**Kick-off: two-wheeled self-balancing serving robot**

An integrator that equips themed restaurants wants a robot that carries dishes from the kitchen to the table and greets guests. It is a character figure on two wheels, with a head, a face, and two arms with hands. The integrator adds voice, menu and routes for each site, then trains the staff. We build 10 a year.

**Carrying**
- Tray load 20 N. The house plates are 262 mm round and 256 × 128 mm.
- Dishes stand 750 to 950 mm above the floor.
- Each hand holds a menu or cup up to 60 mm across and 0.3 kg.

**Moving**
- Passes an 800 mm aisle while serving, and stays below 1,350 mm in any pose.
- Reaches 1.4 m/s on level floors and crosses 10 mm floor strips.
- Weighs less than 55 kg, so that two people can lift it into a van.
- The head turns at least 50° to each side and nods 15° each way.

**Power**
- 36 V, 120 W on average, 4 h between charges.
- Staff can change the battery without opening the body.

**Safety and site**
- Emergency stop to IEC 60204-1, within a waiter's reach.
- If power fails at 1 m/s, it stops within 2 m without falling on its face. Unpowered, it stays put on a 1 in 12 ramp.
- Indoor use. A drink spilt from the tray must not reach the battery.

**Must fit**
- The integrator's 8-inch display, 164 × 124 × 12 mm, facing the guest.
- An action camera on a 48 × 40 mm adhesive mount.

We are a small robot builder with a machine shop, an assembly bench and an electronics corner. Local suppliers cover casting, moulding, printing, sheet metal, welding, gear cutting, joinery, painting and circuit boards.

# The design

**1. What the brief turns into**

I planned for 40 kg; the pieces add up to about 46 kg, so with 2 kg of dishes I reckon with 48 kg. The hard cases are a plate set down on the tray's edge, balance with and without the tray, and loss of power on the move.

**2. Keeping the tray near the axle**

The torso leans back 16°. The tray's centre then lies 88 mm ahead of the axle; with an upright spine it would be about 240 mm ahead. Lifting off 20 N shifts the balance by 1.8 N m instead of 4.8 N m.

The leaning torso needs a counterweight in front. The 3.1 kg battery lies forward, and the front plate is 8 mm steel: 397 cm³ × 7.85 g/cm³ = 3.1 kg. That plate is also the battery's guard and door.

**3. Wheel drives**

The tyres are 430 mm across. A hub motor would have to give the full wheel torque itself. I use a 1.1 N m motor with two helical stages, 17:66 and 17:72, together 16.4:1. That gives 18 N m before losses, and I rate it at 16 N m, 30 N m peak.

- Balance: two wheels at peak push with 2 × 30 / 0.215 = 279 N, or 5.8 m/s² on 48 kg. Catching a lean of 11.5° takes 9.81 × tan 11.5° = 2.0 m/s².
- Speed: 70 rpm × π × 0.43 m = 1.58 m/s.
- Bearings: half the weight, 235 N, acts 69 mm outside the outer 6204 bearing, and the pair is 52 mm apart. The outer one carries 235 × 121 / 52 = 547 N, a small part of its rating.

The price is gear play, about 1 mm at the tread.

**4. When the power goes**

A wheel brake would throw the robot forward. A fixed front foot does the same once it drags too hard; I estimate the limit at 70 N. So it lands on a braked roller after tipping 11.5°. Two disc springs press the acetal core between stainless faces with 250 N. At a friction of 0.3 and mean face radii of 6.4 and 8 mm, the 20 mm tyre radius drags with about 54 N. For parking it sits back 13° onto two rubber feet.

**5. Holding the tray**

Gripping the tray in the hands fails: the fingertips pinch with about 8 N. Instead the tray lies on both arms, on two 20 mm wooden rails. The rear rail rests on the forearms and the front one on the thumbs. Two steel pegs drop 9 mm into the forearms and stop it sliding. It lifts off without tools.

With 20 N on the front edge, 58 mm ahead of the front rail, the tipping moment is 1.2 N m. The 1.5 kg tray holds it down with 1.4 N m. The rear edge lies 61 mm behind its rail: 1.2 N m again, against 1.3 N m. That is too little among guests: a hand-worked catch on each forearm and thumb must hold the rails down.

**6. Shoulders, wrists and hands**

- **Shoulder.** With all 20 N at the front edge over one arm, the load, half the tray and the 2 kg arm ask about 14.7 N m. A 4.5 N m worm motor with an 18:68 spur stage gives 17 N m, rated 16. The worm locks itself, so the tray stays up without power.
- **Spread.** A bolted friction pivot sets the arms 12.5° outward by hand. A motor there would serve no task in the brief.
- **Wrist.** The same edge load puts 30 N on a thumb, about 33 mm off the arm's axis: 1.0 N m. The motor gives 1.2 N m and has a power-off brake.
- **Grip.** 1.4 N m, shared by two fingers over 83 mm, gives 8.4 N at the tips. With silicone pads at a friction of 0.5, that holds 8.4 N; a 0.3 kg cup needs 3 N.

**7. Head**

The pan servo hangs under the top of the torso, and two 25 × 37 × 7 bearings carry the neck. The nod servo sits low in the neck post and works the head through two push rods. A 1.5 kg head with its centre 100 mm off the axis would ask 1.5 N m; the servo is rated at 2 N m. It has no brake, so an unpowered head settles back on a rubber bumper.

**8. Skeleton and skins**

Load-bearing shells would need thick walls, and each repair inside would take the structure apart. I put the loads into metal: 8 mm side plates carry the gearboxes, a 5 mm deck carries the mast, and a 40 × 40 profile forms spine and crossbar. The shells are 2 to 2.5 mm covers.

**9. Supply, stop and cables**

36 V × 15 Ah = 540 Wh, or 4.5 h at 120 W. A balancing robot cannot simply be switched off, so the stop is category 1. The motors brake, the robot sits back on its feet, and a timer opens the contactor after 3 s.

The harness rises through a grommet in the deck to the computer and the arm driver on the spine. From there leads run to the arms and the neck, with slack at each joint. The hand's cable passes the wrist outside, in a free loop. Motor leads for the wheels stay in the base.

**How it is made, at 10 a year**

- Shells, hands, forearms, neck post: PA12, printed from powder and painted. No mould pays at this number, and ribs and bosses come free.
- Pan, deck, side plates, brackets: 5052 aluminium, laser-cut and bent where needed.
- Gear cases and lids: milled 6061, with all bearing seats and dowel holes cut in one set-up so that the gear centres hold.
- Gears and shafts of the wheel and shoulder drives: 42CrMo4, turned, hobbed where toothed; gears and pinions hardened, seats and bores ground.
- Spine, crossbar, arm tubes: sawn 6063 section.
- Tray and rails: plywood and mahogany, varnished.
- Bought: motors, servos, drivers, battery, bearings, wheels, contactor, stop button.

**Order of assembly**

1. Fit electrical units, battery strap and skid to the pan.
2. Build each gearbox with motor and side plate on the bench, then screw it in.
3. Bolt the spine to the deck, feed the harness through, screw the deck down, close the hood.
4. Add crossbar, electronics, neck bearing and shoulder drives, then the torso shells.
5. Fit neck and head, then the arm and the wheel of each side.
6. Slide in the battery, plug it, close the front plate. Lay on the tray.

For service, a rear hatch opens on the fuses, and the back lid comes off with four screws.

**Check against the brief**

| Target | Verdict |
|---|---|
| Tray 20 N, both plates | Not yet met: too narrow at the front and rear edges until the catches and stronger wrists are fitted, and the shoulders are to be checked with the added weight. Both plates fit only without the cup rack; braking to be tested |
| Dishes at 750–950 mm | Met: 835 mm |
| 60 mm, 0.3 kg in the hand | Met by calculation: opens to nearly 70 mm |
| 800 mm aisle | Met at the 12.5° spread: 678 mm, 706 mm with hands open. Wider settings are for standing still |
| Below 1,350 mm | Met: about 1,200 mm, arms up |
| Below 55 kg | Planned at 40 kg; a first sum of the pieces gives about 46 kg. To be weighed |
| 1.4 m/s | Met: 1.58 m/s |
| 10 mm strips | To be tested; rolling over one takes about 0.45 m/s |
| Head 50° and 15° | Met: 60° and 20° |
| 36 V, 120 W, 4 h | Met only with a new battery: 4.5 h. Below 480 / 540 = 89% of its capacity it misses 4 h, so it needs a larger pack or replacement at that point. The 120 W is still to be measured |
| Battery change | Met: four screws, four plugs, out through the front |
| Emergency stop | Category 1, but too low: on the back, the middle of its head is 595 mm up, and about 510 mm when parked. IEC 60204-1 asks for at least 0.6 m, so it must sit higher. Its action, and a waiter's reach from the front, are to be tested |
| Power loss at 1 m/s | To be tested; estimate 0.9 to 1.3 m at 42 kg, so at most 1.3 × 48 / 42 = 1.5 m at 48 kg |
| Unpowered on 1 in 12 | To be tested; needs 39 N, and the roller gives about 54 N. The grip of the rear feet is still to be measured |
| Spills | Hood joint sealed, side windows covered, but the torso's vents and chest slots are open until the louvres and covers are fitted; to be tested |
| Display, camera | Both fit: chest recess, forehead. While the tray is on, it hides part of the display from seated guests close by, and all of it from people standing there. Is it enough that guests read it from farther off, or with the tray away? |

**Weak spots, all still open**

- With both arms fully raised, I estimate only 3.5° of lean before the roller touches. Driving on ramps also eats into this room, so I don't clear it for them. The controller must keep the arms at tray height or lower while it drives, and the room left on a 1 in 12 ramp (4.8°) is to be worked out.
- The wrist's margin under an edge load is thin. If it yields, the tray drops. The forearm has no room for a larger motor, so this size needs a slower reduction, which strengthens motor and brake alike; whether its gears bear that is to be checked.
- The shoulder has only 16 − 14.7 = 1.3 N m left under the same load. Catches, rack and mat use up some of it, so the sum must be redone with their weights.
- The torso's vents are open slots, so a drink thrown at its side can get in. Louvres behind the slots must turn it out again, away from the battery; cooling is then to be measured. Two more slots are open in the chest, under the tray, and need covers.
- Only the controller keeps a raised arm off the head, and it can't sense a spread set by hand. The stop slot in the shoulder gear must be shortened, so that the arm halts short of the head at any spread.
- An emergency stop tips the tray back by 13° and a power loss tips it forward by 11.5°, so drinks will spill. Hot ones scald, so they need lidded cups in a rack, and the plates a non-slip mat; the rack takes up plate room, so I have to ask the integrator whether cups and both plates must ride together.

The model below still lacks the catches, the stronger wrists, the louvres, the chest slots' covers, the cup rack, the mat, the higher stop button and the shorter stop slots. We won't release the robot for serving until all of them are fitted and tested.

design.py (build123d, millimetres) builds the pieces and their assembly, and ends with product, the parts list, where each made piece names the folder of its shop programs. Its other words: bodies: what moves as one, the first standing still; joins: how the copies of a body hold; joints: a tree, each at 0 in the pose drawn; stops: copies that meet at the end of a range; loops: pins that close a linkage; couples: gears, screws, belts and cables; rolls: how it runs on the floor; cables: drawn only; order: each copy with the way it comes from, and how far; show: about six seconds of the product at work; along: threaded on before the wire is fixed; carries: the load of its use; yearly: how many are made in a year; spec: the ratings, loads, sizes and flows of such a product; drives: what moves each axis; tools: tool points with their payload; balances: it walks, flies, swims or balances; tolerances: datums, sizes and fits that matter, by piece. Part 1 of 6:

FILE: design.py
"""Two-wheeled, self-balancing serving robot. It faces +x; its right side is -y."""

import functools
import math

from build123d import *


SIDES = RIGHT, LEFT = -1, 1
LOW = (Align.CENTER, Align.CENTER, Align.MIN)
CUT = Mode.SUBTRACT
WALL, SKIN = 2.5, 2  # of the small printed shells and the hood; of the torso and the head

# ---- Standard parts
PITCH = {3: 0.5, 4: 0.7, 5: 0.8, 6: 1, 8: 1.25, 12: 1.75}
CORE = {3: 2.5, 4: 3.3, 5: 4.2, 6: 5, 8: 6.8, 12: 10.2}
CLEAR = {3: 3.4, 4: 4.5, 5: 5.5, 6: 6.6, 8: 9}
PILOT, SINK_M4 = 2.3, 9  # for tapping screws 2.9; for countersunk M4
BEARINGS = {"6204": (20, 47, 14, 28.6), "6001": (12, 28, 8, 17.1), "6000": (10, 26, 8, 15.1), "6805": (25, 37, 7, 28.8)}  # bore, outside, width, inner ring
KEYWAY = {10: (3, 1.8, 1.4), 12: (4, 2.5, 1.8), 20: (6, 3.5, 2.8)}  # DIN 6885, by shaft: width, depth in the shaft, depth in the hub
LEAD, PILOT_ON = 0.5, 2  # lead-in chamfer; how far the pilot of a blind reamed hole goes on
WAVE_WASHERS = {"6204": (39.2, 46.6, 0.6, 2.2), "6001": (23, 27.6, 0.3, 1.4)}  # by bearing: bore, outside, sheet, working height
LARGE_WASHERS = {3: (3.2, 9, 0.8), 4: (4.3, 12, 1.6), 5: (5.3, 15, 2)}  # ISO 7093 for M3, DIN 7349 for M4 and M5: bore, outside, thickness
DISC_SPRING = (10.2, 20, 0.5, 0.7)  # DIN 2093 C 20: bore, outside, sheet, working height; 1.15 high when free
CIRCLIP_T, CIRCLIP_LUG, CIRCLIP_B, CIRCLIP_HOLE, CIRCLIP_WIDE, CIRCLIP_GAP, CIRCLIP_GROOVE = 1, 3.3, 1.8, 1.5, 3, 2.4, (9.6, 1.1)  # DIN 471 10 x 1
TIGHT, SLIP = 0.01, -0.02  # on a shaft, for a press fit (m5) and a sliding one
DOWEL_GRIP, DOWEL_SLIP = -0.02, 0.02  # on a hole for an m6 pin: in the piece that keeps it, and in the piece that lifts off it
OVERSIZE = 0.08  # on a plastic bush or a rubber-cased seal as sold, for an H7 hole
BOND = 0.04  # on a bearing seat, for retaining compound
THIN_SEAT, SHOULDER_SEAT = BEARINGS["6805"][1] + BOND, BEARINGS["6001"][1] + BOND
LOCK_D, LOCK_L, LOCK_PITCH, LOCK_KEY, LOCK_SOCKET, LOCK_TIP, LOCK_OUT, LOCK_IN = 5, 10, 0.8, 2.5, 3, 2.4, 1.2, 1.1  # set screw with brass tip M5 x 10
CLINCH_HOLE, STUD_HOLE = 5.4, 5  # for self-clinching nuts M4 and studs M5

# ---- Wheels
AXLE_Z, TRACK, TYRE_W = 215, 500, 90  # a tyre that has grown to 95 and runs out by 1 still clears hood and front plate by 3
RIM_R, RIM_W = 152.5, 55  # 12 x 2.15 rim
TREAD_COUNT = 30
COVER_D, COVER_T, COVER_Y = 376, 3, 300
SPOKES = 5  # of the rim behind it
CAP_RING_D, CAP_RING_T = 26, 3
HUB_Z, HUB_FLANGE_Z, HUB_FACE_Z, HUB_END_Z = 26, 46, 56, 62
HUB_D, HUB_FLANGE_D, HUB_PILOT_D, HUB_CIRCLE, HUB_HOLE_D, HUB_HOLE_CIRCLE = 40, 100, 50, 80, 20, 73
POST_D, POST_TOMMY_D, POST_TOMMY_Z, POST_THREADS = 32, 6, 31, (18, 16)  # the long nut that holds the hub and carries the cover
POST_LOCK_Z, POST_SQUARE, POST_CORNER = 9, 16, 4  # its lock screw; the square on its end that turns the cover

# ---- Wheel gearbox: z runs outboard from the lid's inner face, x forward along the line of centres
GEARBOX_Y = 174
HELIX, BACKLASH, PINION_EXTRA = 15, 0.08, 1  # a pinion is wider than its wheel on each side
FAST = dict(module=1, pinion=17, wheel=66, z=-8, width=12)
SLOW = dict(module=1.25, pinion=17, wheel=72, z=-26, width=16)
LAY_X = round(SLOW["module"] * (SLOW["pinion"] + SLOW["wheel"]) / 2 / math.cos(math.radians(HELIX)), 2)
MOTOR_X = round(LAY_X + FAST["module"] * (FAST["pinion"] + FAST["wheel"]) / 2 / math.cos(math.radians(HELIX)), 2)
GASKET_T, CASE_FLANGE, CASE_BELLY, CASE_BACK, MOTOR_Z = 0.5, -22, -42, -58, -80
CASE_R, CASE_BELLY_R, CASE_BOSS_R, CASE_CORNER, CASE_CORNER_R = 62, 54, 29, (132, 32), 10
PAD_R, PAD_BITE = 6.2, (46, 20)  # the motor's pad: its corners; the place and radius of the bites in its sides
DEEP_FLOOR, HIGH_FLOOR, WEB_Z = -38, -16, -25
SLOW_ROOM_R, FAST_ROOM_R, PINION_ROOM_R, COUPLING_ROOM_D = 50, 37.5, 16, 44
LID_T, SPIGOT_D, SPIGOT_Z, SEAL_D, SEAL_W, SEAL_SHAFT = 13, 60, 24, 40, 7, 25
LID_SCREWS = [(-56, 0), (-5, 55.5), (-5, -55.5), (66, 45), (66, -45), (132, 14), (132, -14)]
LID_DOWELS, DOWEL_DEPTH, CASE_THREAD = [(34, 50), (116, -36)], 9, 12
LID_PLATE, LID_BOSS_R, LID_RIB_R, LID_BLEND = 6, (33, 17), (10, 6), 9  # a raised frame holds the bearings; its ribs run out to the screws
BACKING_HOLE = 9  # in the lid: a punch backs the input shaft through it while the second bearing is pressed on; the side plate covers it
COUPLING_D, COUPLING_HUB, COUPLING_JAWS, SPIDER_HOLE, COUPLING_SCREW, COUPLING_KEY_HOLE = 30, 11, 13, 10, 5, 5  # jaw coupling of size 14; its set screws stand 5 from the ends
FLAT_DEPTH, FLAT_LENGTH = 1, 11  # on both shafts, under the set screws
GEARBOX_SCREWS = [(x, s * y) for x, y in ((-36, 42), (100, 34)) for s in SIDES]
MOTOR_SQUARE, MOTOR_FLANGE, MOTOR_LENGTH, MOTOR_HOLES, MOTOR_PILOT, MOTOR_SHAFT = 80, 6, 92, 31.8, (70, 3), (14, 30)  # 80 frame: holes on a 90 circle, pilot 70, shaft 14 x 30
COUPLING_L, COUPLING_Z = 2 * COUPLING_HUB + COUPLING_JAWS, MOTOR_SHAFT[1] - COUPLING_HUB  # from the motor's face: each shaft fills its hub, and stays out of the spider
COUPLING_SCREWS = [(MOTOR_SHAFT[0] / 2, COUPLING_SCREW), (BEARINGS["6000"][0] / 2, COUPLING_L - COUPLING_SCREW)]  # the shaft's radius, and the place
MOTOR_SCREWS = [(MOTOR_X + a * MOTOR_HOLES, b * MOTOR_HOLES) for a in SIDES for b in SIDES]
OUTPUT_KEY, HUB_KEY, LAY_KEY = (-27, 14), (44, 28), (-8, 10)  # middle, length
OUTPUT_THREAD, OUTPUT_RELIEF = (HUB_END_Z - 1, HUB_END_Z + 15), (9.4, 4)

# ---- Chassis
BASE_X, BASE_NOSE, BASE_Y, FLOOR_Z, PAN_T, PAN_TOP, PAN_BEND = 146, 143, 195, 86, 2, 268, 3  # inside the rear and the front wall
INSIDE_Z = FLOOR_Z + PAN_T
SIDE_T, SIDE_TOP, SIDE_THREAD, DECK_T, DECK_X = 8, 280, 12, 5, 132
DECK_Z = SIDE_TOP + DECK_T
SIDE_Y = BASE_Y - SIDE_T / 2
DECK_SCREW_X, FLOOR_SCREW_X, WALL_SCREW_Z, DOOR_SCREW_Z = (-118, -45, 45, 118), (-110, 0, 110), (130, 235), (115, 210)
HOOD_SCREWS = [(-85, 273), (85, 273)]
SIDE_WINDOWS = [((-88, 184), 76, 152), ((43, 134), 162, 52), ((65, 215), 46, 90)]  # middle, length, height
SPLASH_T, SPLASH_HOLES = 1, (SPIGOT_D + 1, 13)  # a cover shuts them; its holes for the spigot and for the gearbox's screws
GROMMET_X, GROMMET_D, GROMMET_BORE = -88, 30, 24
DECK_WINDOWS, DECK_WINDOW = [(6, s * 122) for s in SIDES], (136, 96)
TRIM_T, TRIM_TOP, DOOR_OPENING, DOOR_Z = 8, 219, (340, 110), 154  # the steel front plate brings the mass over the axle, guards the battery and is its door
TRIM_WAIST = (22, 68)  # cut from each of its ends, between the screws
BATTERY, MAT, MAT_Y = (110, 210, 70), (100, 24, 12), 75  # two strips lift the battery over the sill
FOAM, FOAM_Y, FOAM_ROOM = (60, 25, 5), 60, 3.5  # pads on the door, squeezed by 30%, press it against its stop
BATTERY_X = BASE_NOSE + PAN_T - FOAM_ROOM - BATTERY[0] / 2
BATTERY_PLUGS = {"plus": (40, 52), "minus": (40, 40), "charge": (22, 52), "switch": (22, 40)}  # in its right end, 15 and 33 behind its front face, where a hand reaches them through the door
FELT, FELT_ROOM = (46, 20, 2), 1.7  # pads in the strap and on the stop, squeezed by 15%, grip its case and keep it off the metal
STRAP_X, STRAP_W, STRAP_T, STRAP_FOOT, STRAP_BEND = BATTERY_X - 18, 50, 1.5, 20, 1.5
STRAP_SCREWS = [(STRAP_X + a * 17, b * (BATTERY[1] / 2 + 14)) for a in SIDES for b in SIDES]
BACKSTOP_X, BACKSTOP = BATTERY_X - BATTERY[0] / 2 - FELT_ROOM, (12.5, 180, 40)  # foot, width, height
BACKSTOP_SCREWS = [(BACKSTOP_X - 8, s * 75) for s in SIDES]
SKID_T, SKID_W, SKID_BEND = 3, 80, 4  # a channel under the floor, which bears on the rear wall and on the front plate
SKID_CHEEK = [(-302, 0), (-302, -17), (-150, -31), (100, -20), (172, -44), (192, -44), (192, -26), (156, -12), (156, 0)]
SKID_WINDOWS = [(-222, 96, 36), (-131, 14, 14), (5, 200, 44)]  # middle, length, width
SKID_STUDS, PAD_AT = [(x, s * 20) for x in (-116, 124) for s in SIDES], [(-288, s * 18) for s in SIDES]
PAD, PAD_STUD = (25, 21, 20), (6, 18, 2)  # it parks on two rubber feet, 13 degrees back: their two diameters and height; thread, length and plate
# Without power a moving robot falls 11.5 degrees forward, onto a braked roller. Two disc springs clamp that with 250 N, so that it drags with about 55 N:
# the robot stops in 1.3 m from 1 m/s, and stays on a slope of 6 degrees. A fixed foot or a wheel brake would throw it on its face
ROLLER_AT, ROLLER_D, ROLLER_W, ROLLER_TYRE = (182, -33), 31, 54, (30, 40, 50)  # the tyre, which is stretched on: its bore, outside and width as sold
ROLLER_PIN_D, ROLLER_COLLAR_D, ROLLER_PLAY, ROLLER_THREAD, ROLLER_SCREW_HOLE = 10, 15, 0.2, 11, 5.2
DRAG_PLATE_D, DRAG_PLATE_T = 21, 1.5  # the roller rubs on the pin's collar and on a plate, which the pin's flat keeps from turning
BOARD_X, BOARD_SIZE, BOARD_HOLES, BOARD_RISE = -18, (70, 100, 1.6), (31, 46), 10
BOARD_SCREWS = [(a * BOARD_HOLES[0], b * BOARD_HOLES[1]) for a in SIDES for b in SIDES]
BOARD_PLUGS = {"supply": (-27, 28), "charger": (-27, 14), "stop": (-27, -2), "coil": (-27, -28), "left": (27, 28), "computer": (27, 0), "right": (27, -28)}
DRIVER, CONVERTER, CONTACTOR, FUSE = (112, 56, 28), (74, 58, 24), (86, 40, 52), (86, 34, 30)  # length over the ears, width, height
DRIVER_AT = [(84, s * 157) for s in SIDES]
UNITS_X = -99
CONVERTER_AT = {24: (UNITS_X, -150), 12: (UNITS_X, 96), 5: (UNITS_X, 156), "neck": (UNITS_X, 0)}
CONTACTOR_AT, FUSE_AT, BRANCH_FUSE_AT = (UNITS_X, -92), (UNITS_X, -48), (UNITS_X, 48)
SOCKET_PITCH, SOCKET_Z, SOCKET_DEPTH = 10, 11, 3
SOCKET_AT, SWITCH_AT, PANEL_HOLE, PANEL_DEPTHS = (-60, 235), (60, 235), 16.2, (18, 28)  # in the rear wall
HATCH_Z, HATCH, HATCH_OPENING = 168, (258, 100, 1.5), (226, 80)  # in the rear wall, for the fuses and plugs
HATCH_SCREWS = [(a * 121, b * 30) for a in SIDES for b in SIDES]

# ---- Hood over the base
HOOD_Y, HOOD_LOW, HOOD_X, HOOD_NOSE = BASE_Y + SPLASH_T + WALL, 264, 152.5, 156  # it drips clear of the covers and the front plate
STRIP_W, STRIP_LIP, STRIP_WEB, COLLAR_PLAY = 14, 1, 2, 0.5  # a rubber strip seals the joint of its halves
HOOD_BROW, HOOD_CREST, HOOD_RADIUS = [(145, 312), (116, 352)], (45, 366), 30
HOOD_JOINT_Y, HOOD_PANEL = 90, (24, 172, 318, 344)  # a panel line; the sunk panel of the brow, in y and z

# ---- Torso: its own frame stands on the axle and leans back
LEAN = 16
TORSO_Y, TORSO_BACK, TORSO_CORNER, TORSO_NOSE, TORSO_NOSE_R, TORSO_FACET_Y = 166, -120, 20, 109, 182, 100
TORSO_LOW, TORSO_TOP, TORSO_RIDGE, TORSO_SLOPE, TORSO_EDGE = 142, 620, 28, 22, 10
SKIRT_TOP, SKIRT_PROUD, SEAM_X, SEAM_GAP = 217, 3, -42, 0.6
NECK_OPENING, SHOULDER_OPENING = 86, 76
CHEST_X, CHEST_Y, CHEST_Z = 76, 95, (362, 536)
DISPLAY, DISPLAY_Z = (164, 124, 12), 442
DISPLAY_SCREWS = [(a * (DISPLAY[0] / 2 + 5), b * 50) for a in SIDES for b in SIDES]
CHEST_SLOTS = [(306, 18, 5), (277, 8, 3)]  # on the middle line under the display: height, length, width
FLANK_PANELS = [[(8, 378), (58, 352), (68, 282), (12, 240)], [(8, 585), (52, 572), (52, 520), (8, 505)]]  # along the facet, height
FLANK_STEP, FLANK_DEPTH = [(14, 362), (50, 342), (57, 286), (16, 260)], 1.5  # a second step in the lower one
PACK_Y, PACK_LINE, LID_PROUD, LID_GAP = 135, [(-163, 205), (-169, 505), (-140, 582)], 13, 2
PACK_SCREWS = [(s * 116, z) for s in SIDES for z in (235, 470)]
STOP_Z, AMPLIFIER, RADIO, PACK_UNITS_Z = 455, (80, 50, 20), (60, 34, 18), 320
STOP_RIB_Y, PACK_WINDOWS = 26, ((40, 108), (440, 570))  # ribs that back the stop button; openings beside them
CLASP_Z, CLASP, CLASP_HOLES = 255, (30, 50, 7), 9
CLASP_X, TONGUE_Z = SEAM_X + 3, (285, 500)
VENT_X, VENT_T, VENT_HEAD, VENT_WAIST, VENT_FOOT, VENT_STUD = -72, 2.5, (424, 78, 48), 34, (303, 38), (409, 24)  # lobes: height, length, width
VENT_SLOTS = [332 + 9 * k for k in range(6)]
TYPE_PLATE, TYPE_PLATE_AT = (44, 48, 1), (-77, 248)

# ---- Frame inside the torso
PROFILE, SLOT, LIP, PROFILE_HOLES, PROFILE_CORE = 40, 8, 4, 15.5, 13  # 40 x 40 profile, slot 8; all that hangs on it sits in drilled holes
CORNER_THREAD, TIE_THREAD, TIE_HEAD = 7.5, 21, 14  # M4 in its corners; an M8 screw ties the crossbar to the spine's core
SPINE_X, SPINE_LOW, CROSSBAR_Z, CROSSBAR_THREAD = 20, 84, 505, 14
SPINE_TOP = CROSSBAR_Z - PROFILE / 2
SPINE_BACK, SPINE_FRONT = SPINE_X - PROFILE / 2, SPINE_X + PROFILE / 2
FOOT_T, FOOT_BEND, FOOT_X, FOOT_SQUARE, FOOT_HALF, FOOT_OUT, FOOT_SCREW_Z = 4, 5, -16, 100, 64, 66, (106, 166)
RAIL_T, RAIL_W, RAIL_Y, RAIL_Z = 4, 22, 120, 415
STAY_T, STAY_W, STAY_TAB, STAY_BEND, STAY_Z = 4, 20, 40, 5, (245, 392)
STAY_X, STAY_SCREW_Y = TORSO_BACK + SKIN, PROFILE / 2 + 28
SHELF_T, SHELF_BEND, SHELF_Z, SHELF_W, SHELF_BACK, SHELF_LOW = 4, 5, 582, 120, -80, 424
SHELF_SCREWS = [(-45, CROSSBAR_Z), (45, CROSSBAR_Z), (0, 440)]
SHELL_FLOAT, SHELL_SEAT_X, SHELL_RECESS = 3, 58, 20  # the shells' holes are this much wider than their screws; the recess of the front ones
PLATE, PLATE_Z, PLATE_SCREWS, PLATE_WAIST, PLATE_WINDOW = (250, 126, 3), 324, [(0, -40), (0, 40)], (54, 100), (76, 72)
COMPUTER, ARM_DRIVER, PLATE_UNITS_Y = (106, 96, 32), (100, 80, 22), 70
BRAKE_SWITCH = (56, 30, 16)  # between the two
CABLE_CLAMP, CABLE_CLAMP_AT, CABLE_GROOVE = (32, 8, SOCKET_Z), (PLATE_UNITS_Y + 2 * SOCKET_PITCH, 58), 5.6  # takes the pull of both arms' cables off their plugs

# ---- Shoulder: z runs outboard from the plate's outer face, x down the spine
SHOULDER_Z, SHOULDER_Y, SHOULDER_PLATE_T = 560, 124, 8
SHOULDER = dict(module=1.25, pinion=18, wheel=68, z=8, width=12)
SHOULDER_A = SHOULDER["module"] * (SHOULDER["pinion"] + SHOULDER["wheel"]) / 2
HOUSING_R, HOUSING_LOBE_R, HOUSING_WALL, HOUSING_FLOOR, HOUSING_T, LUG_R, LUG_CIRCLE = 49, 18, 3.5, 16, 26, 7, 52
HOUSING_BACK = HOUSING_FLOOR + HOUSING_WALL
HOUSING_SCREWS = [(LUG_CIRCLE * math.cos(math.radians(a)), LUG_CIRCLE * math.sin(math.radians(a))) for a in (65, 135, 225, 295)]
HOUSING_DOWELS = [(LUG_CIRCLE * math.cos(math.radians(a)), LUG_CIRCLE * math.sin(math.radians(a))) for a in (100, 260)]
WORM_SCREWS, WORM_PILOT = [(SHOULDER_A + x, s * 20) for x in (14, 44) for s in SIDES], 14
ENCODER_SCREWS = [(0, s * 22) for s in SIDES]
CROSSBAR_SCREWS = [(SHOULDER_Z - CROSSBAR_Z + a * PROFILE_HOLES, SPINE_X - SEAM_X + b * PROFILE_HOLES) for a in SIDES for b in SIDES]
SHOULDER_PLATE = [(-52, -36), (0, -64), (106, -27), (106, 27), (78, 85), (32, 85), (-52, 36)]
CROSSBAR_HALF = SHOULDER_Y - SHOULDER_PLATE_T
ARM_PITCH, ARM_SPREAD, SPREAD_STOP, ARM_Y, PIVOT_X = 6, 12.5, 20, 222, 54
ARM_ANGLE, ARM_LOW, ARM_SWING = 90 + ARM_PITCH - LEAN, 38, 120  # from hanging along the spine; the lower stop keeps the hand off the tyre
STOP_R, STOP_SLOT, STOP_PIN, BUFFER_D = 28, 11, 6, 9
ARM_HUB_T, ARM_HUB_R, EAR_T, EAR_END, FRICTION_T = 24, 17, 6.5, 11, 0.5
SHAFT_COLLAR, SHAFT_THREAD = ARM_Y - ARM_HUB_T / 2 - SHOULDER_Y, 10
SHOULDER_KEYS = [(SHOULDER["z"], 16), (SHAFT_COLLAR + 11.5, 20)]  # the seats: middle, length
CAP_D, CAP_IN, CAP_OUT, CAP_NOSE = 100, 170, 243, 56
CAP_SCREW_X, CAP_THREAD = (6, 17), 10  # from below

# ---- Arm: x runs along it from the spread pivot
TUBE, TUBE_WALL, TUBE_X = (25, 40), 2, (30, 106)
KNUCKLE_TAIL, PIVOT_HOLE, PLUG_END, PLUG_PLAY, PLUG_SCREW_X, PLUG_THREAD = 10, 6.1, 62, 0.15, (39, 54), 10
FORK_GAP = TUBE[1] / 2 + FRICTION_T
FORK_RELIEF, FORK_SLIT = 5.5, 12  # slits let the ears spring, so that the pivot bolt clamps
FORK_FLOOR = round(PIVOT_X - KNUCKLE_TAIL * math.cos(math.radians(SPREAD_STOP)) - TUBE[0] / 2 * math.sin(math.radians(SPREAD_STOP)), 2)
EAR_Z = FORK_GAP + EAR_T
SLEEVE_X, SLEEVE_BOLT_X, FOREARM_X, FOREARM_D, FOREARM_BORE = 82, 94, (108, 218), 57, 50
SLEEVE_PLAY, PEG, PEG_OUT, PEG_SOCKET = 0.25, (6, 22), 9, (8, 10)  # a peg under each end of the tray's rear rail drops into the forearm
FLANGE_X, FLANGE_T, FLANGE_SPIGOT, FLANGE_CIRCLE, FLANGE_THREAD = 196, 4, 1.5, 41, 7.5  # the motor comes off with its flange, from behind
CUFF_X, CUFF_D, CUFF_BORE, CUFF_SCREW_X, CUFF_SCREW_ANGLES = (FLANGE_X + FLANGE_T, 238), 54, 33, 211, (150, 210)
WRIST_MOTOR, WRIST_CIRCLE, WRIST_BOSS, WRIST_SHAFT_D = (32, 82), 25, 16, 8
WRIST_PIN, WRIST_PIN_X, WRIST_STEP = (4, 16), 207.5, 5  # a pin in the cuff meets a step on the shaft at both ends of the range, where the wrist finds its zero
LEAD_D, LEAD_Y, LEAD_X, WRIST_SOCKET_X, WRIST_SOCKET_HALF = 6, 20, 128, (124, 138), 8  # both cables lie in the joint of a cover on the inner side, which grips them
BRAKE_LEAD_D, BRAKE_LEAD_RISE, BRAKE_GROOVE = 2.5, 6, 2.3  # the brake's lead is tied along the arm's cable
PLUG_COVER_X, PLUG_COVER_SCREWS, PLUG_COVER_SEAT = 150, [(14, 117), (-14, 141)], 2.2
LEAD_EYE, LEAD_EYE_D = (65, 35.5, 118), (9, 14)  # an eye on the forearm guides the hand's cable: angle from below, radius, place
WRIST_X, WRIST_D, WRIST_SET_X, PALM_CIRCLE, PALM_THREAD, PALM_SEAT, KEY_HOLE = 205, 42, 211, 30, 8, 3, 6
PALM_X, PALM_Y, PALM_Z, PALM_BOX_X, PALM_PLATE = (256, 315), 30.5, (-68, 28), 286, 7
FINGER_X, FINGER_Y, FINGER_HUB_R, FINGER_W, FINGER_PIN = 303, 16, 8, 14, 4
FINGER_LINE = [(0, 0), (33, 22), (83, 2)]  # root, knuckle and tip, from the pin and outward
PRONG_Z, THUMB_Z = [(0, 18), (-57, -39)], (-9, 9)
GRIP = dict(module=2, pinion=12, wheel=16, z=-10, width=24)  # sized for the stalled servo (2.6 N m)
GRIP_BACKLASH, GRIP_PRESSURE, GRIP_ROOT_R = 0.25, 25, 0.7  # the pressure angle; the fillet at the roots of the fingers' teeth
SPLINE, SPLINE_TOP, SPLINE_PLAY = (25, 5.4, 5.9), 15.4, 0.04  # of a standard servo: teeth, root, tip; its end, from the ears
SERVO_Y, SERVO_Z = 10.1, -34
JOURNAL_SEAT, JOURNAL_PLAY, JOURNAL_IN, JOURNAL_BORE, JOURNAL_WELL = (10, 5.5), 0.25, 4, 4, (6, 2.5)  # the pinion's far end runs in the lid, and its screw's head is sunk in that end
GLAND_ROOT, GLAND_WAY, GLAND_BOSS, GLAND_HOLE = (257, 10, -48), (-4, 3, 4), (18, 12), 12.2  # of the push-in cable gland behind the palm, which is bonded in; y runs outward
GRIP_PAD = (44, 14, 1)  # on the inner faces of the fingers
PALM_BOSS = (284, 20, 1)  # on the lid: place, diameter, height
SERVO_X = round(FINGER_X - math.sqrt((GRIP["module"] * (GRIP["pinion"] + GRIP["wheel"]) / 2) ** 2 - (FINGER_Y - SERVO_Y) ** 2), 2)
SERVO_SCREWS = [(SERVO_X + a * 5, b * 24.75) for a in SIDES for b in SIDES]
PALM_LID_SCREWS = [(PALM_X[0] + 5, s * 24) for s in SIDES]
JOURNAL_SEATS = [(SERVO_X, s * SERVO_Y) for s in SIDES]  # one lid fits either hand

# ---- Neck: z runs up from the turntable
TABLE_Z, TABLE_D, TABLE_T = 622, 78, 6
PAN_TOP_Z, PAN_BODY_D, PAN_FLANGE_D, PAN_FLANGE_T, PAN_SPIGOT_D, PAN_CIRCLE = 32, 44, 64, 4.5, 42, 54  # from the shelf
PAN_SEATS = (2, 21)
PAN_RANGE, PAN_STOP_R, PAN_PIN, PAN_NOTCH = 60, 20.5, (4, 10), (10, 3.5)  # a pin in the turntable runs in a notch of the housing: its width and depth
MOUNT_HOLE, MOUNT_D, MOUNT_T, MOUNT_BORE = 9, 13, 2, 6  # the pan servo hangs on its horn, and two rubber mounts take its torque
BUS_SERVO, HORN_D, HORN_H, HORN_CIRCLE = (61, 40, 41), 22, 5, 14
BUS_SERVO_HOLES = [(x, s * 16) for x in (-24, -44) for s in SIDES]
POST_SCREWS = [(a * 12, b * 30) for a in SIDES for b in SIDES]
NECK_CABLE, NECK_CABLE_D, CRADLE = (28, 0), 16, (-92, 38, 25)  # the cradle: its end, half width and height
POST_TAIL, CRADLE_SLOPE = -49, 15  # the post ends just behind its servo and the cradle's walls fall to the rear: the jaw clears both when the yoke lies on its bumper
POST_Y, POST_X, CRANK_Z, NOD_Z, CRANK, CRANK_T = 24.5, 18, 26, 100, 28, 3
ROD_END_H, ROD_D, BALL_W = 21, 8, 6
EAVE_RELIEF_X, EAVE_RELIEF = 23, 1.5  # the post's front eave is narrower where the tips of the upper rod screws pass
BUSH_D, BUSH_Y = 10, POST_Y - 0.2  # the flanges are sunk, to leave the yoke end play
YOKE_Y, YOKE_T, YOKE_BEND, YOKE_TOP, YOKE_X, NOD_PIN_D = BUS_SERVO[2] / 2 + HORN_H, 3, 4, 22, 20, 8
YOKE_SCREWS, NOD_SCREW_HOLE, NOD_PIN_THREAD = [(a * 12, b * 13) for a in SIDES for b in SIDES], 4.2, 9
NOD_STOP, BUMPER, BUMPER_TIP, BUMPER_X = 22, (8, 2.2), 6.7, 15.5  # the yoke comes down on a rubber bumper on either slope of the post's roof

# ---- Head: its frame is at the middle of the dome
HEAD_Z, HEAD_R, JAW_LOW, JAW_OPENING, HEAD_SEAM = 703, 168, -17, 76, 6
HEAD_PLATE_Z, HEAD_PLATE_T = TABLE_Z + NOD_Z + YOKE_TOP - HEAD_Z, 3
JAW_POSTS = [(a * 62, b * 62) for a in SIDES for b in SIDES]
HEAD_SCREW_ANGLES, HEAD_SCREW_Z = (80, 160, 200, 280), 13
CREST_AT, CREST_R, CREST_FRONT = (18, 0, 30), 166, 44
RIB_Z, RIB_ANGLE, RIB_R = (48, 64, 80), 100, 5
FACE_TILT, FACE_SIZE, FACE_R = 65, (62, 100), 174
EYE_D, EYE_T, EYE_Z, EYE_BOARD_D, EYE_BOARD_Z, EYE_SCREW_Y = 44, 3, 168, 60, 160, 25
EYE_PLUGS = {"harness": (21, 0), "speaker": (-20, 9), "microphone": (-20, -9)}  # on the back of the eye board
EAR_AT, EAR_TIP, EAR_D = (66, 59), (-6, 107, 213), 30  # azimuth and elevation; the tip
EAR_BACKING, EAR_PEG, EAR_PEG_X = 36, 3, 8  # a boss in the dome; a peg that keeps the ear from turning
PORT_RADII, PORT_ARC, PORT_W, PORT_BACKING = (31, 46, 62), (-8, 62), 6, 44  # sound ports behind each ear
CHEEK, CHEEK_AT, CHEEK_SEAM = [(-32, -17), (36, -17), (15, 17), (-19, 17)], (81, 17.5), 3  # a panel; its azimuth and elevation; the groove round it
HEAD_GROOVES = [(11.7, 7, SKIN, (33, 92)), (6, 2, 1, (47, 110))]  # the slit from cheek to face, and a line over the seam: elevation, width, depth, azimuths
BROW, BROW_W, BROW_H = [(13, 46), (39, 58)], (9, 2), 2  # a tapered rib over each side of the face: azimuth and elevation of its ends, and their widths
CLIP, CLIP_X = (14, 26, 3), -58  # on the brow of the face
SPEAKER_X, SPEAKER_HOLES, SPEAKER_RISE, MICROPHONE_AT = 116, 21, 7.5, (0, -110)
CAMERA_TILT, CAMERA_PIVOT, CAMERA = 30, (21, 39), (32, 68, 50)

# ---- Tray
TRAY_X, TRAY_SIZE, BOARD_T, TRAY_T, TRAY_RIM, TRAY_DEPTH, TRAY_CORNER, BOARD_CHAMFER = 88, (306, 440), 18, 15, 10, 9, 6, 1.5
TRAY_RAIL_D, TRAY_RAIL_HALF, TRAY_RAIL_AT, TRAY_SCREW_Y = 20, (310, 293), 142, 198
BOARD_WINDOW, RAIL_PILOT, RAIL_SCREW_HOLE = ((232, 368), 30), (2.8, 15), (4.2, 8.4)
BOARD_RELIEF = (12, 200)  # its rear edge clears the chest: depth and radius
PLATE_D, ROUND_PLATE_AT, LONG_PLATE, LONG_PLATE_AT = 262, (64, 74), (256, 128), (74, -138)

# ---- Frames
BODY = Pos(0, 0, AXLE_Z) * Rot(0, -LEAN, 0)
FLOOR = Pos(0, 0, INSIDE_Z)
OUTBOARD = {s: Rot(-90 * s, 0, 0) for s in SIDES}
GEARBOX = {s: Pos(0, s * GEARBOX_Y, AXLE_Z) * OUTBOARD[s] for s in SIDES}
SKID = Pos(0, 0, FLOOR_Z)
SHOULDERS = {s: BODY * Pos(SEAM_X, s * SHOULDER_Y, SHOULDER_Z) * OUTBOARD[s] * Rot(0, 0, 90 * s) for s in SIDES}
SHAFTS = {s: SHOULDERS[s] * Rot(0, 0, -s * ARM_ANGLE) for s in SIDES}
ROOT = {s: BODY * Pos(SEAM_X, s * ARM_Y, SHOULDER_Z) * Rot(0, LEAN - ARM_PITCH, 0) for s in SIDES}
ARM = {s: ROOT[s] * Pos(PIVOT_X, 0, 0) * Rot(0, 0, s * ARM_SPREAD) for s in SIDES}
ALONG = {s: ARM[s] * Rot(0, 90, 0) for s in SIDES}  # z along the arm, x down
SHELF = BODY * Pos(SEAM_X, 0, SHELF_Z)
NECK = BODY * Pos(SEAM_X, 0, TABLE_Z)
HEAD = BODY * Pos(SEAM_X, 0, HEAD_Z)
FACE = HEAD * Rot(0, FACE_TILT, 0)
CAMERA_FOOT = HEAD * Rot(0, CAMERA_TILT, 0) * Pos(0, 0, HEAD_R)
TRAY_RAIL_SPAN = (FOREARM_D / 2 - THUMB_Z[1]) / math.sin(math.radians(ARM_PITCH))  # forearm and thumb are level over this span
TRAY_RAIL = (ROOT[RIGHT] * Pos(PIVOT_X + TRAY_RAIL_AT, 0, (FOREARM_D + TRAY_RAIL_D) / 2)).position
TRAY_RAIL_X = (round(TRAY_RAIL.X, 2), round(TRAY_RAIL.X + TRAY_RAIL_SPAN, 2))
TRAY_Z = TRAY_RAIL.Z + TRAY_RAIL_D / 2
TRAY_SCREWS = [(x - TRAY_X, s * TRAY_SCREW_Y) for x in TRAY_RAIL_X for s in SIDES]
PEGS = [(0, s * round(ARM_Y + TRAY_RAIL_AT * math.tan(math.radians(ARM_SPREAD)), 1)) for s in SIDES]


# ---------------------------------------------------------------- Features
def ring_of(d, count, start=0):
    return [(d / 2 * math.cos(a := math.radians(start + 360 * k / count)), d / 2 * math.sin(a)) for k in range(count)]


def seat(at, out):
    """A place whose z points along out."""
    return Plane(origin=at, z_dir=out).location


def rod(d, z0, z1, at=((0, 0),), mode=Mode.ADD):
    with Locations(*[(x, y, min(z0, z1)) for x, y in at]):
        Cylinder(d / 2, abs(z1 - z0), align=LOW, mode=mode)


def bore(d, z0, z1, at=((0, 0),)):
    rod(d, z0, z1, at, CUT)


def block(x0, x1, y0, y1, z0, z1, mode=Mode.ADD):
    with Locations(((x0 + x1) / 2, (y0 + y1) / 2, (z0 + z1) / 2)):
        Box(abs(x1 - x0), abs(y1 - y0), abs(z1 - z0), mode=mode)


def peg(d, length, points, way, mode=Mode.ADD):
    with Locations(*[seat(p, way) for p in points]):
        Cylinder(d / 2, length, align=LOW, mode=mode)


def drill(d, depth, points, way):
    peg(d, depth, points, way, CUT)


def tap(size, depth, points, way):
    """A blind thread, drilled three pitches deeper."""
    drill(size, depth, points, way)
    drill(CORE[size], depth + 3 * PITCH[size], points, way)


def dowel_hole(d, depth, points, way):
    drill(d, depth, points, way)
    drill(round(d - 0.2, 1), depth + PILOT_ON, points, way)


def sunk_holes(points, out, depth):
    """For countersunk screws M4."""
    with Locations(*[seat(p, out) for p in points]):
        CounterSinkHole(CLEAR[4] / 2, SINK_M4 / 2, depth, 90)


def lead_in(d, z, down, at=((0, 0),)):
    """Chamfers the mouth of a bore that runs down (or up) from z."""
    with Locations(*[seat((x, y, z), (0, 0, -1 if down else 1)) for x, y in at]):
        Cone(d / 2 + LEAD, d / 2, LEAD, align=LOW, mode=CUT)


def shifted(points, by):
    return [(x + by[0], y + by[1]) for x, y in points]


def at_z(points, z):
    return [(x, y, z) for x, y in points]


def polygon(points, radius=0, plane=Plane.XY):
    """A sketch; radius rounds every corner, or is a list with one radius a corner."""
    with BuildSketch(plane) as sketch:
        Polygon(*(points if sum(a[0] * b[1] - b[0] * a[1] for a, b in zip(points, [*points[1:], points[0]])) > 0 else points[::-1]), align=None)
        for point, r in zip(points, radius if isinstance(radius, list) else [radius] * len(points)):
            if r:
                fillet(sketch.vertices().sort_by_distance((*point, 0))[0], r)
    return sketch.sketch


def rounded(size, radius):
    with BuildSketch() as sketch:
        RectangleRounded(*size, radius)
    return sketch.sketch


def turned(*lines, mode=Mode.ADD):
    """Revolves the (radius, z) points about z."""
    revolve(polygon([p for line in lines for p in line], plane=Plane.XZ), Axis.Z, mode=mode)


def steps(*lengths, start, inside=False):
    """The outline of (diameter, end) lengths from start, chamfered at both ends."""
    line, z, c = [], start, -LEAD if inside else LEAD
    for d, end in lengths:
        line, z = line + [(d / 2, z), (d / 2, end)], end
    (r0, z0), (r1, z1) = line[0], line[-1]
    return [(r0 - c, z0), (r0, z0 + LEAD), *line[1:-1], (r1, z1 - LEAD), (r1 - c, z1)]


def solid_of(line):
    return [(0, line[0][1]), *line, (0, line[-1][1])]


def belt(circles):
    """The outline drawn taut round circles (x, y, r), given anticlockwise."""
    ways = []
    for (x0, y0, r0), (x1, y1, r1) in zip(circles, [*circles[1:], circles[0]]):
        ways.append(math.atan2(y1 - y0, x1 - x0) - math.acos((r0 - r1) / math.hypot(x1 - x0, y1 - y0)))
    on = lambda c, a: (c[0] + c[2] * math.cos(a), c[1] + c[2] * math.sin(a))
    with BuildSketch() as sketch:
        with BuildLine():
            for k, c in enumerate(circles):
                a, b = ways[k - 1], ways[k]
                ThreePointArc(on(c, a), on(c, a + (b - a) % math.tau / 2), on(c, b))
                Line(on(c, b), on(circles[(k + 1) % len(circles)], b))
        make_face()
    return sketch.sketch


def lobes(main, others, radius):
    """A circle (x, y, r) with others grown onto it, each in a rounded inside corner; (x, y, r, k) grows onto the k-th instead."""
    circles = [main, *others]
    with BuildSketch() as sketch:
        for x, y, r, *_ in circles:
            with Locations((x, y)):
                Circle(r)
        for x, y, r, *parent in others:
            px, py, pr = circles[parent[0] if parent else 0][:3]
            span, way = math.hypot(x - px, y - py), math.atan2(y - py, x - px)
            open_by = math.acos((span**2 + (pr + radius) ** 2 - (r + radius) ** 2) / (2 * span * (pr + radius)))
            centres = [(px + (pr + radius) * math.cos(way + s * open_by), py + (pr + radius) * math.sin(way + s * open_by)) for s in SIDES]
            with BuildSketch(mode=Mode.PRIVATE) as web:
                add(polygon([(px, py), centres[0], (x, y), centres[1]]))
                with Locations(*centres):
                    Circle(radius, mode=CUT)
            add(web.sketch)
    return sketch.sketch


def bent(line, thickness, radius, plane):
    """The section of a bent strip; the metal lies left of the line."""
    points = [Vector(*p) for p in line]
    lefts = [Vector(-(b - a).Y, (b - a).X).normalized() for a, b in zip(points, points[1:])]
    pairs = list(zip([lefts[0], *lefts], [*lefts, lefts[-1]]))
    other = [p + (m + n) * (thickness / (1 + m.dot(n))) for p, (m, n) in zip(points, pairs)]
    turns = [m.cross(n).Z for m, n in pairs[1:-1]]
    near, far = [[0, *[radius + thickness * (t * side > 0) for t in turns], 0] for side in (1, -1)]
    return polygon([(p.X, p.Y) for p in points + other[::-1]], near + far[::-1], plane)


def tip_radius(module, teeth, helix=0):
    return module * teeth / 2 / math.cos(math.radians(helix)) + module


def gear_outline(module, teeth, helix=0, backlash=BACKLASH, pressure=20, root_radius=0):
    """Involute teeth, one of them on +x."""
    slant = math.cos(math.radians(helix))
    pitch, angle = module * teeth / 2 / slant, math.atan(math.tan(math.radians(pressure)) / slant)
    base, tip, root = pitch * math.cos(angle), pitch + module, pitch - 1.25 * module
    involute = lambda a: math.tan(a) - a
    half = lambda r: math.pi / 2 / teeth - backlash / 2 / pitch + involute(angle) - involute(math.acos(min(base / r, 1)))
    on = lambda r, a: Vector(r * math.cos(a), r * math.sin(a))
    radii, edges = [root + (tip - root) * k / 5 for k in range(6)], []
    for k in range(teeth):
        a, step = math.tau * k / teeth, math.tau / teeth
        edges += [Edge.make_spline([on(r, a - half(r)) for r in radii]),
                  Edge.make_three_point_arc(on(tip, a - half(tip)), on(tip, a), on(tip, a + half(tip))),
                  Edge.make_spline([on(r, a + half(r)) for r in radii[::-1]]),
                  Edge.make_three_point_arc(on(root, a + half(root)), on(root, a + step / 2), on(root, a + step - half(root)))]
    outline = Face(Wire(edges))
    return outline.fillet_2d(root_radius, [v for v in outline.vertices() if math.hypot(v.X, v.Y) < root + 0.01]) if root_radius else outline


def teeth(stage, which, z0, z1, hand=0):
    """A toothed disc from z0 to z1; hand 1 is a right-hand helix."""
    outline = gear_outline(stage["module"], stage[which], HELIX * abs(hand)).moved(Pos(0, 0, z0))
    if not hand:
        return Solid.extrude(outline, (0, 0, z1 - z0))
    return Solid.extrude_linear_with_rotation(outline, (0, 0, z0), (0, 0, z1 - z0), twist(stage, which, hand) * (z1 - z0))


def twist(stage, which, hand):
    """Degrees that a helical tooth winds in a millimetre."""
    return hand * math.degrees(2 * math.sin(math.radians(HELIX)) / (stage["module"] * stage[which]))


def face_of(stage, extra=0):
    return stage["z"] - stage["width"] / 2 - extra, stage["z"] + stage["width"] / 2 + extra


def meshing(angle, toward, driver, follower):
    """The angle of a gear that lies in direction toward from one that stands at angle."""
    return toward + 180 + 180 / follower - (angle - toward) * driver / follower


def key_seat(d, middle, length):
    width, depth, _ = KEYWAY[d]
    with BuildSketch(Plane.YZ.offset(d / 2 - depth)) as sketch:
        with Locations((0, middle)):
            SlotOverall(length, width, rotation=90)
    extrude(sketch.sketch, depth + 1, mode=CUT)


def key_slot(d, z0, z1):
    width, _, depth = KEYWAY[d]
    block(0, d / 2 + depth, -width / 2, width / 2, z0, z1, CUT)


def key_place(d, middle):
    return Pos(d / 2 - KEYWAY[d][1], 0, middle) * Rot(0, 90, 0)


def ears_of(size):
    """The two fixing holes of a boxed electrical unit."""
    return [(s * (size[0] / 2 - 5), 0) for s in SIDES]


def mirrored(part):
    with BuildPart() as piece:
        add(part)
        mirror(about=Plane.XZ, mode=Mode.REPLACE)
    return piece.part


# ---------------------------------------------------------------- Wheel gearbox
def case_outline():
    x, y = CASE_CORNER
    return belt([(0, 0, CASE_R), (x, -y, CASE_CORNER_R), (x, y, CASE_CORNER_R)])


def case_back(belly=False):
    """The motor's pad with the bearing bosses; the belly goes round the output gear too."""
    (a, b, c, d), (far, bite) = [(x, y, PAD_R) for x, y in MOTOR_SCREWS], PAD_BITE
    with BuildSketch() as sketch:
        add(belt([(0, 0, CASE_BOSS_R), a, c, d, b]))
        with Locations(*shifted(ring_of(2 * far, 4, -90)[:3], (MOTOR_X, 0))):
            Circle(bite, mode=CUT)
        if belly:
            Circle(CASE_BELLY_R)
            fillet([v for v in sketch.vertices() if v.X < MOTOR_X / 2 and abs(v.Y) > 1], 10)
    return sketch.sketch


def motor_pad():
    (a, b, c, d), (far, bite) = [(x, y, PAD_R) for x, y in MOTOR_SCREWS], PAD_BITE
    with BuildSketch() as sketch:
        add(belt([a, c, d, b]))
        with Locations(*shifted(ring_of(2 * far, 4), (MOTOR_X, 0))):
            Circle(bite, mode=CUT)
    return sketch.sketch


def lid_frame():
    pieces = [belt([(0, 0, LID_BOSS_R[0]), (MOTOR_X, 0, LID_BOSS_R[1])]), *[belt([(MOTOR_X * (x > 0), 0, LID_RIB_R[0]), (x, y, LID_RIB_R[1])]) for x, y in GEARBOX_SCREWS]]
    with BuildSketch() as sketch:
        add(pieces)
        fillet([v for v in sketch.vertices() if all(v.distance_to(other) > 0.01 for piece in pieces for other in piece.vertices())], LID_BLEND)
    return sketch.sketch


def gear_room(deep=False):
    if deep:
        return lobes((0, 0, SLOW_ROOM_R), [(LAY_X, 0, PINION_ROOM_R)], 5)
    return lobes((0, 0, SLOW_ROOM_R), [(LAY_X, 0, FAST_ROOM_R), (MOTOR_X, 0, PINION_ROOM_R, 1)], 4)


CASE_SEATS = [(0, "6204", DEEP_FLOOR), (LAY_X, "6001", DEEP_FLOOR), (MOTOR_X, "6000", HIGH_FLOOR)]
RELIEF, RELIEF_DEPTH = {"6204": 36, "6001": 22, "6000": 20}, 3  # clears the inner ring
COUPLING_KEY_HOLES = [(MOTOR_X + PAD_BITE[0] - PAD_BITE[1] + 1, 0, MOTOR_Z + COUPLING_Z + z) for _, z in COUPLING_SCREWS]


def washer_seat(name):
    return DEEP_FLOOR - BEARINGS[name][2] - WAVE_WASHERS[name][3]


def make_gear_case():
    """Its bearings float: the first two on wave washers, the input's in a through seat."""
    with BuildPart() as case:
        extrude(case_outline().moved(Pos(0, 0, CASE_FLANGE)), -CASE_FLANGE - GASKET_T, dir=(0, 0, 1))
        extrude(case_back(belly=True).moved(Pos(0, 0, CASE_BELLY)), CASE_FLANGE - CASE_BELLY, dir=(0, 0, 1))
        extrude(case_back().moved(Pos(0, 0, CASE_BACK)), CASE_BELLY - CASE_BACK, dir=(0, 0, 1))
        extrude(motor_pad().moved(Pos(0, 0, MOTOR_Z)), CASE_BACK - MOTOR_Z, dir=(0, 0, 1))
        extrude(gear_room(), HIGH_FLOOR, dir=(0, 0, 1), mode=CUT)
        extrude(gear_room(deep=True), DEEP_FLOOR, dir=(0, 0, 1), mode=CUT)
        for x, name, floor in CASE_SEATS[:2]:
            _, d, width, _ = BEARINGS[name]
            bore(d, washer_seat(name), floor, [(x, 0)])
            bore(RELIEF[name], floor - width - RELIEF_DEPTH, floor, [(x, 0)])
            lead_in(d, floor, True, [(x, 0)])
        for d, z0, z1 in ((MOTOR_PILOT[0], MOTOR_Z, MOTOR_Z + MOTOR_PILOT[1] + LEAD), (BEARINGS["6000"][1], WEB_Z, HIGH_FLOOR)):
            bore(d, z0, z1, [(MOTOR_X, 0)])
            lead_in(d, z0, False, [(MOTOR_X, 0)])
        bore(COUPLING_ROOM_D, MOTOR_Z, WEB_Z, [(MOTOR_X, 0)])
        tap(5, CASE_THREAD, at_z(LID_SCREWS, -GASKET_T), (0, 0, -1))
        dowel_hole(5 + DOWEL_GRIP, DOWEL_DEPTH, at_z(LID_DOWELS, -GASKET_T), (0, 0, -1))
        tap(5, CASE_THREAD, at_z(MOTOR_SCREWS, MOTOR_Z), (0, 0, 1))
        drill(COUPLING_KEY_HOLE, 12, COUPLING_KEY_HOLES, (-1, 0, 0))  # the way in for the coupling's set screws
    return case.part


def make_gear_lid():
    """Its three bearings are bonded in, and locate their shafts both ways."""
    with BuildPart() as lid:
        extrude(case_outline(), LID_PLATE, dir=(0, 0, 1))
        extrude(lid_frame(), LID_T, dir=(0, 0, 1))
        rod(SPIGOT_D, LID_T, SPIGOT_Z)
        for x, name, _ in CASE_SEATS:
            _, d, width, _ = BEARINGS[name]
            bore(d + BOND, 0, width, [(x, 0)])
            bore(RELIEF[name], 0, width + RELIEF_DEPTH, [(x, 0)])
            lead_in(d + BOND, 0, False, [(x, 0)])
        bore(SEAL_D, SPIGOT_Z - SEAL_W, SPIGOT_Z)
        lead_in(SEAL_D, SPIGOT_Z, True)
        bore(CLEAR[5], 0, LID_PLATE, LID_SCREWS)
        bore(5 + DOWEL_SLIP, 0, LID_PLATE, LID_DOWELS)
        bore(6, 0, LID_T, GEARBOX_SCREWS)
        bore(BACKING_HOLE, 0, LID_T, [(MOTOR_X, 0)])
    return lid.part


def make_gasket():
    with BuildPart() as gasket:
        extrude(case_outline(), GASKET_T, dir=(0, 0, 1))
        extrude(gear_room(), GASKET_T, dir=(0, 0, 1), mode=CUT)
        bore(CLEAR[5], 0, GASKET_T, LID_SCREWS + LID_DOWELS)
    return gasket.part


OUTPUT_LINE = steps((20 + TIGHT, face_of(SLOW)[1]), (26, 0), (20 + TIGHT, 14), (20 + SLIP, OUTPUT_THREAD[0]), (OUTPUT_RELIEF[0], OUTPUT_THREAD[0] + OUTPUT_RELIEF[1]), (12, OUTPUT_THREAD[1]), start=DEEP_FLOOR - 14)
LAY_LINE = steps((12 + TIGHT, DEEP_FLOOR), (16, face_of(SLOW, PINION_EXTRA)[0]), (2 * tip_radius(SLOW["module"], SLOW["pinion"], HELIX), face_of(SLOW, PINION_EXTRA)[1]), (16, face_of(FAST)[0]), (12 + TIGHT, 8), start=DEEP_FLOOR - 8)
INPUT_LINE = steps((10 + TIGHT, HIGH_FLOOR), (14, face_of(FAST, PINION_EXTRA)[0]), (2 * tip_radius(FAST["module"], FAST["pinion"], HELIX), face_of(FAST, PINION_EXTRA)[1]), (14, 0), (10 + TIGHT, 8), start=MOTOR_Z + COUPLING_Z + COUPLING_L - COUPLING_HUB)

def make_output_shaft():
    with BuildPart() as shaft:
        turned(solid_of(OUTPUT_LINE))
        key_seat(20, *OUTPUT_KEY)
        key_seat(20, *HUB_KEY)
    return shaft.part


def pinion_shaft(line, stage, hand):
    """A shaft with its pinion cut on it."""
    z0, z1 = face_of(stage, PINION_EXTRA)
    with BuildPart() as shaft:
        turned(solid_of([(min(r, 8 if stage is SLOW else 7), z) for r, z in line if r <= 8]))
        add(teeth(stage, "pinion", z0, z1, hand))
    return shaft.part


def make_lay_shaft():
    with BuildPart() as shaft:
        add(pinion_shaft(LAY_LINE, SLOW, 1))
        key_seat(12, *LAY_KEY)
    return shaft.part


INPUT_FLAT = INPUT_LINE[0][1], INPUT_LINE[0][1] + FLAT_LENGTH


def make_input_shaft():
    with BuildPart() as shaft:
        add(pinion_shaft(INPUT_LINE, FAST, -1))
        block(5 - FLAT_DEPTH, 6, -5, 5, *INPUT_FLAT, CUT)
    return shaft.part


def keyed_gear(stage, which, d, hand=0, extra=0):
    """About its own middle plane."""
    half = stage["width"] / 2 + extra
    with BuildPart() as gear:
        add(teeth(stage, which, -half, half, hand))
        turned(solid_of(steps((d, half), start=-half, inside=True)), mode=CUT)
        key_slot(d, -half, half)
    return gear.part


SLOW_HOLES = (24, ring_of(56, 6, 30))  # lighten the wheel
FAST_HOLES = (17, ring_of(41, 6, 30))


def make_output_gear():
    with BuildPart() as gear:
        add(keyed_gear(SLOW, "wheel", 20, -1))
        bore(SLOW_HOLES[0], -SLOW["width"], SLOW["width"], SLOW_HOLES[1])
    return gear.part


def make_lay_gear():
    with BuildPart() as gear:
        add(keyed_gear(FAST, "wheel", 12, 1))
        bore(FAST_HOLES[0], -FAST["width"], FAST["width"], FAST_HOLES[1])
    return gear.part


SPACERS = {"Gear spacer": (12.1, 16.5, 2), "Output spacer": (20.1, 27, face_of(SLOW)[0] - DEEP_FLOOR), "Seal sleeve": (20, SEAL_SHAFT, HUB_Z - 14),
           "Centre ring": (CLEAR[8], CAP_RING_D, CAP_RING_T), "Rod sleeve": (3.2, ROD_D, NOD_Z - CRANK_Z - 2 * ROD_END_H), "Hub washer": (4.5, 20, 3), "Pan spacer": (33, 36.9, PAN_SEATS[1] - PAN_SEATS[0] - 7)}  # bore, outside, length


def spacer_lines(name):
    inner, outer, length = SPACERS[name]
    mouth = [(inner / 2, length - LEAD), (inner / 2 + LEAD, length)] if name == "Seal sleeve" else [(inner / 2, length)]
    return steps((outer, length), start=0), [(inner / 2, 0), *mouth]


def spacer(name):
    outside, inside = spacer_lines(name)
    with BuildPart() as ring:
        turned(outside, inside[::-1])
    return ring.part


def make_gear_spacer():
    return spacer("Gear spacer")


def make_output_spacer():
    return spacer("Output spacer")


def make_seal_sleeve():
    return spacer("Seal sleeve")


def make_centre_ring():
    return spacer("Centre ring")


def make_wheel_motor():
    with BuildPart() as motor:
        with BuildSketch():
            RectangleRounded(MOTOR_SQUARE, MOTOR_SQUARE, 8)
        extrude(amount=-MOTOR_FLANGE)
        rod(76, -MOTOR_LENGTH + 18, -MOTOR_FLANGE)
        rod(60, -MOTOR_LENGTH, -MOTOR_LENGTH + 18)  # encoder cover
        rod(MOTOR_PILOT[0] + 2 * SLIP, 0, MOTOR_PILOT[1])
        block(-46, -30, -12, 12, -MOTOR_LENGTH + 20, -MOTOR_LENGTH + 48)  # sockets for phases and sensors
        bore(CLEAR[5], -MOTOR_FLANGE, 0, [(x - MOTOR_X, y) for x, y in MOTOR_SCREWS])
        bore(MOTOR_SHAFT[0] + 0.2, -20, MOTOR_PILOT[1])
    return motor.part


def make_wheel_motor_shaft():
    d, length = MOTOR_SHAFT
    with BuildPart() as shaft:
        turned(solid_of(steps(MOTOR_SHAFT, start=-19.8)))
        block(d / 2 - FLAT_DEPTH, d, -d, d, length - FLAT_LENGTH, length, CUT)
    return shaft.part


def make_coupling():
    # Both hubs and the spider are drawn in one
    (motor, _), (pinion, _), jaws_end = *COUPLING_SCREWS, COUPLING_HUB + COUPLING_JAWS
    with BuildPart() as coupling:
        turned(solid_of(steps((COUPLING_D, COUPLING_HUB), (COUPLING_D - 1, jaws_end), (COUPLING_D, COUPLING_L), start=0)))
        bore(SPIDER_HOLE, 0, COUPLING_L)
        bore(2 * motor - SLIP, 0, COUPLING_HUB + 1.5)  # the spider stands 1.5 off each hub
        bore(2 * pinion - 2 * SLIP, jaws_end - 1.5, COUPLING_L)
        drill(4, COUPLING_D / 2, [(COUPLING_D / 2, 0, z) for _, z in COUPLING_SCREWS], (-1, 0, 0))
    return coupling.part


def make_shaft_seal():
    with BuildPart() as seal:
        outside = (SEAL_D + OVERSIZE) / 2
        turned([(SEAL_SHAFT / 2 + 1.5, 0), (outside, 0), (outside, SEAL_W), (SEAL_D / 2 - 2, SEAL_W), (SEAL_D / 2 - 2, 2), (SEAL_SHAFT / 2 + 3, 2), (SEAL_SHAFT / 2 + 2.5, 6), (SEAL_SHAFT / 2, 5.5), (SEAL_SHAFT / 2, 4.5)])
    return seal.part


# ---------------------------------------------------------------- Wheel
HUB_LINES = steps((HUB_D, HUB_FLANGE_Z), (HUB_FLANGE_D, HUB_FACE_Z), (HUB_PILOT_D - 0.1, HUB_END_Z), start=HUB_Z), steps((20, HUB_END_Z), start=HUB_Z, inside=True)
HUB_SCREWS, HUB_HOLES = ring_of(HUB_CIRCLE, 4, 45), ring_of(HUB_HOLE_CIRCLE, 4)
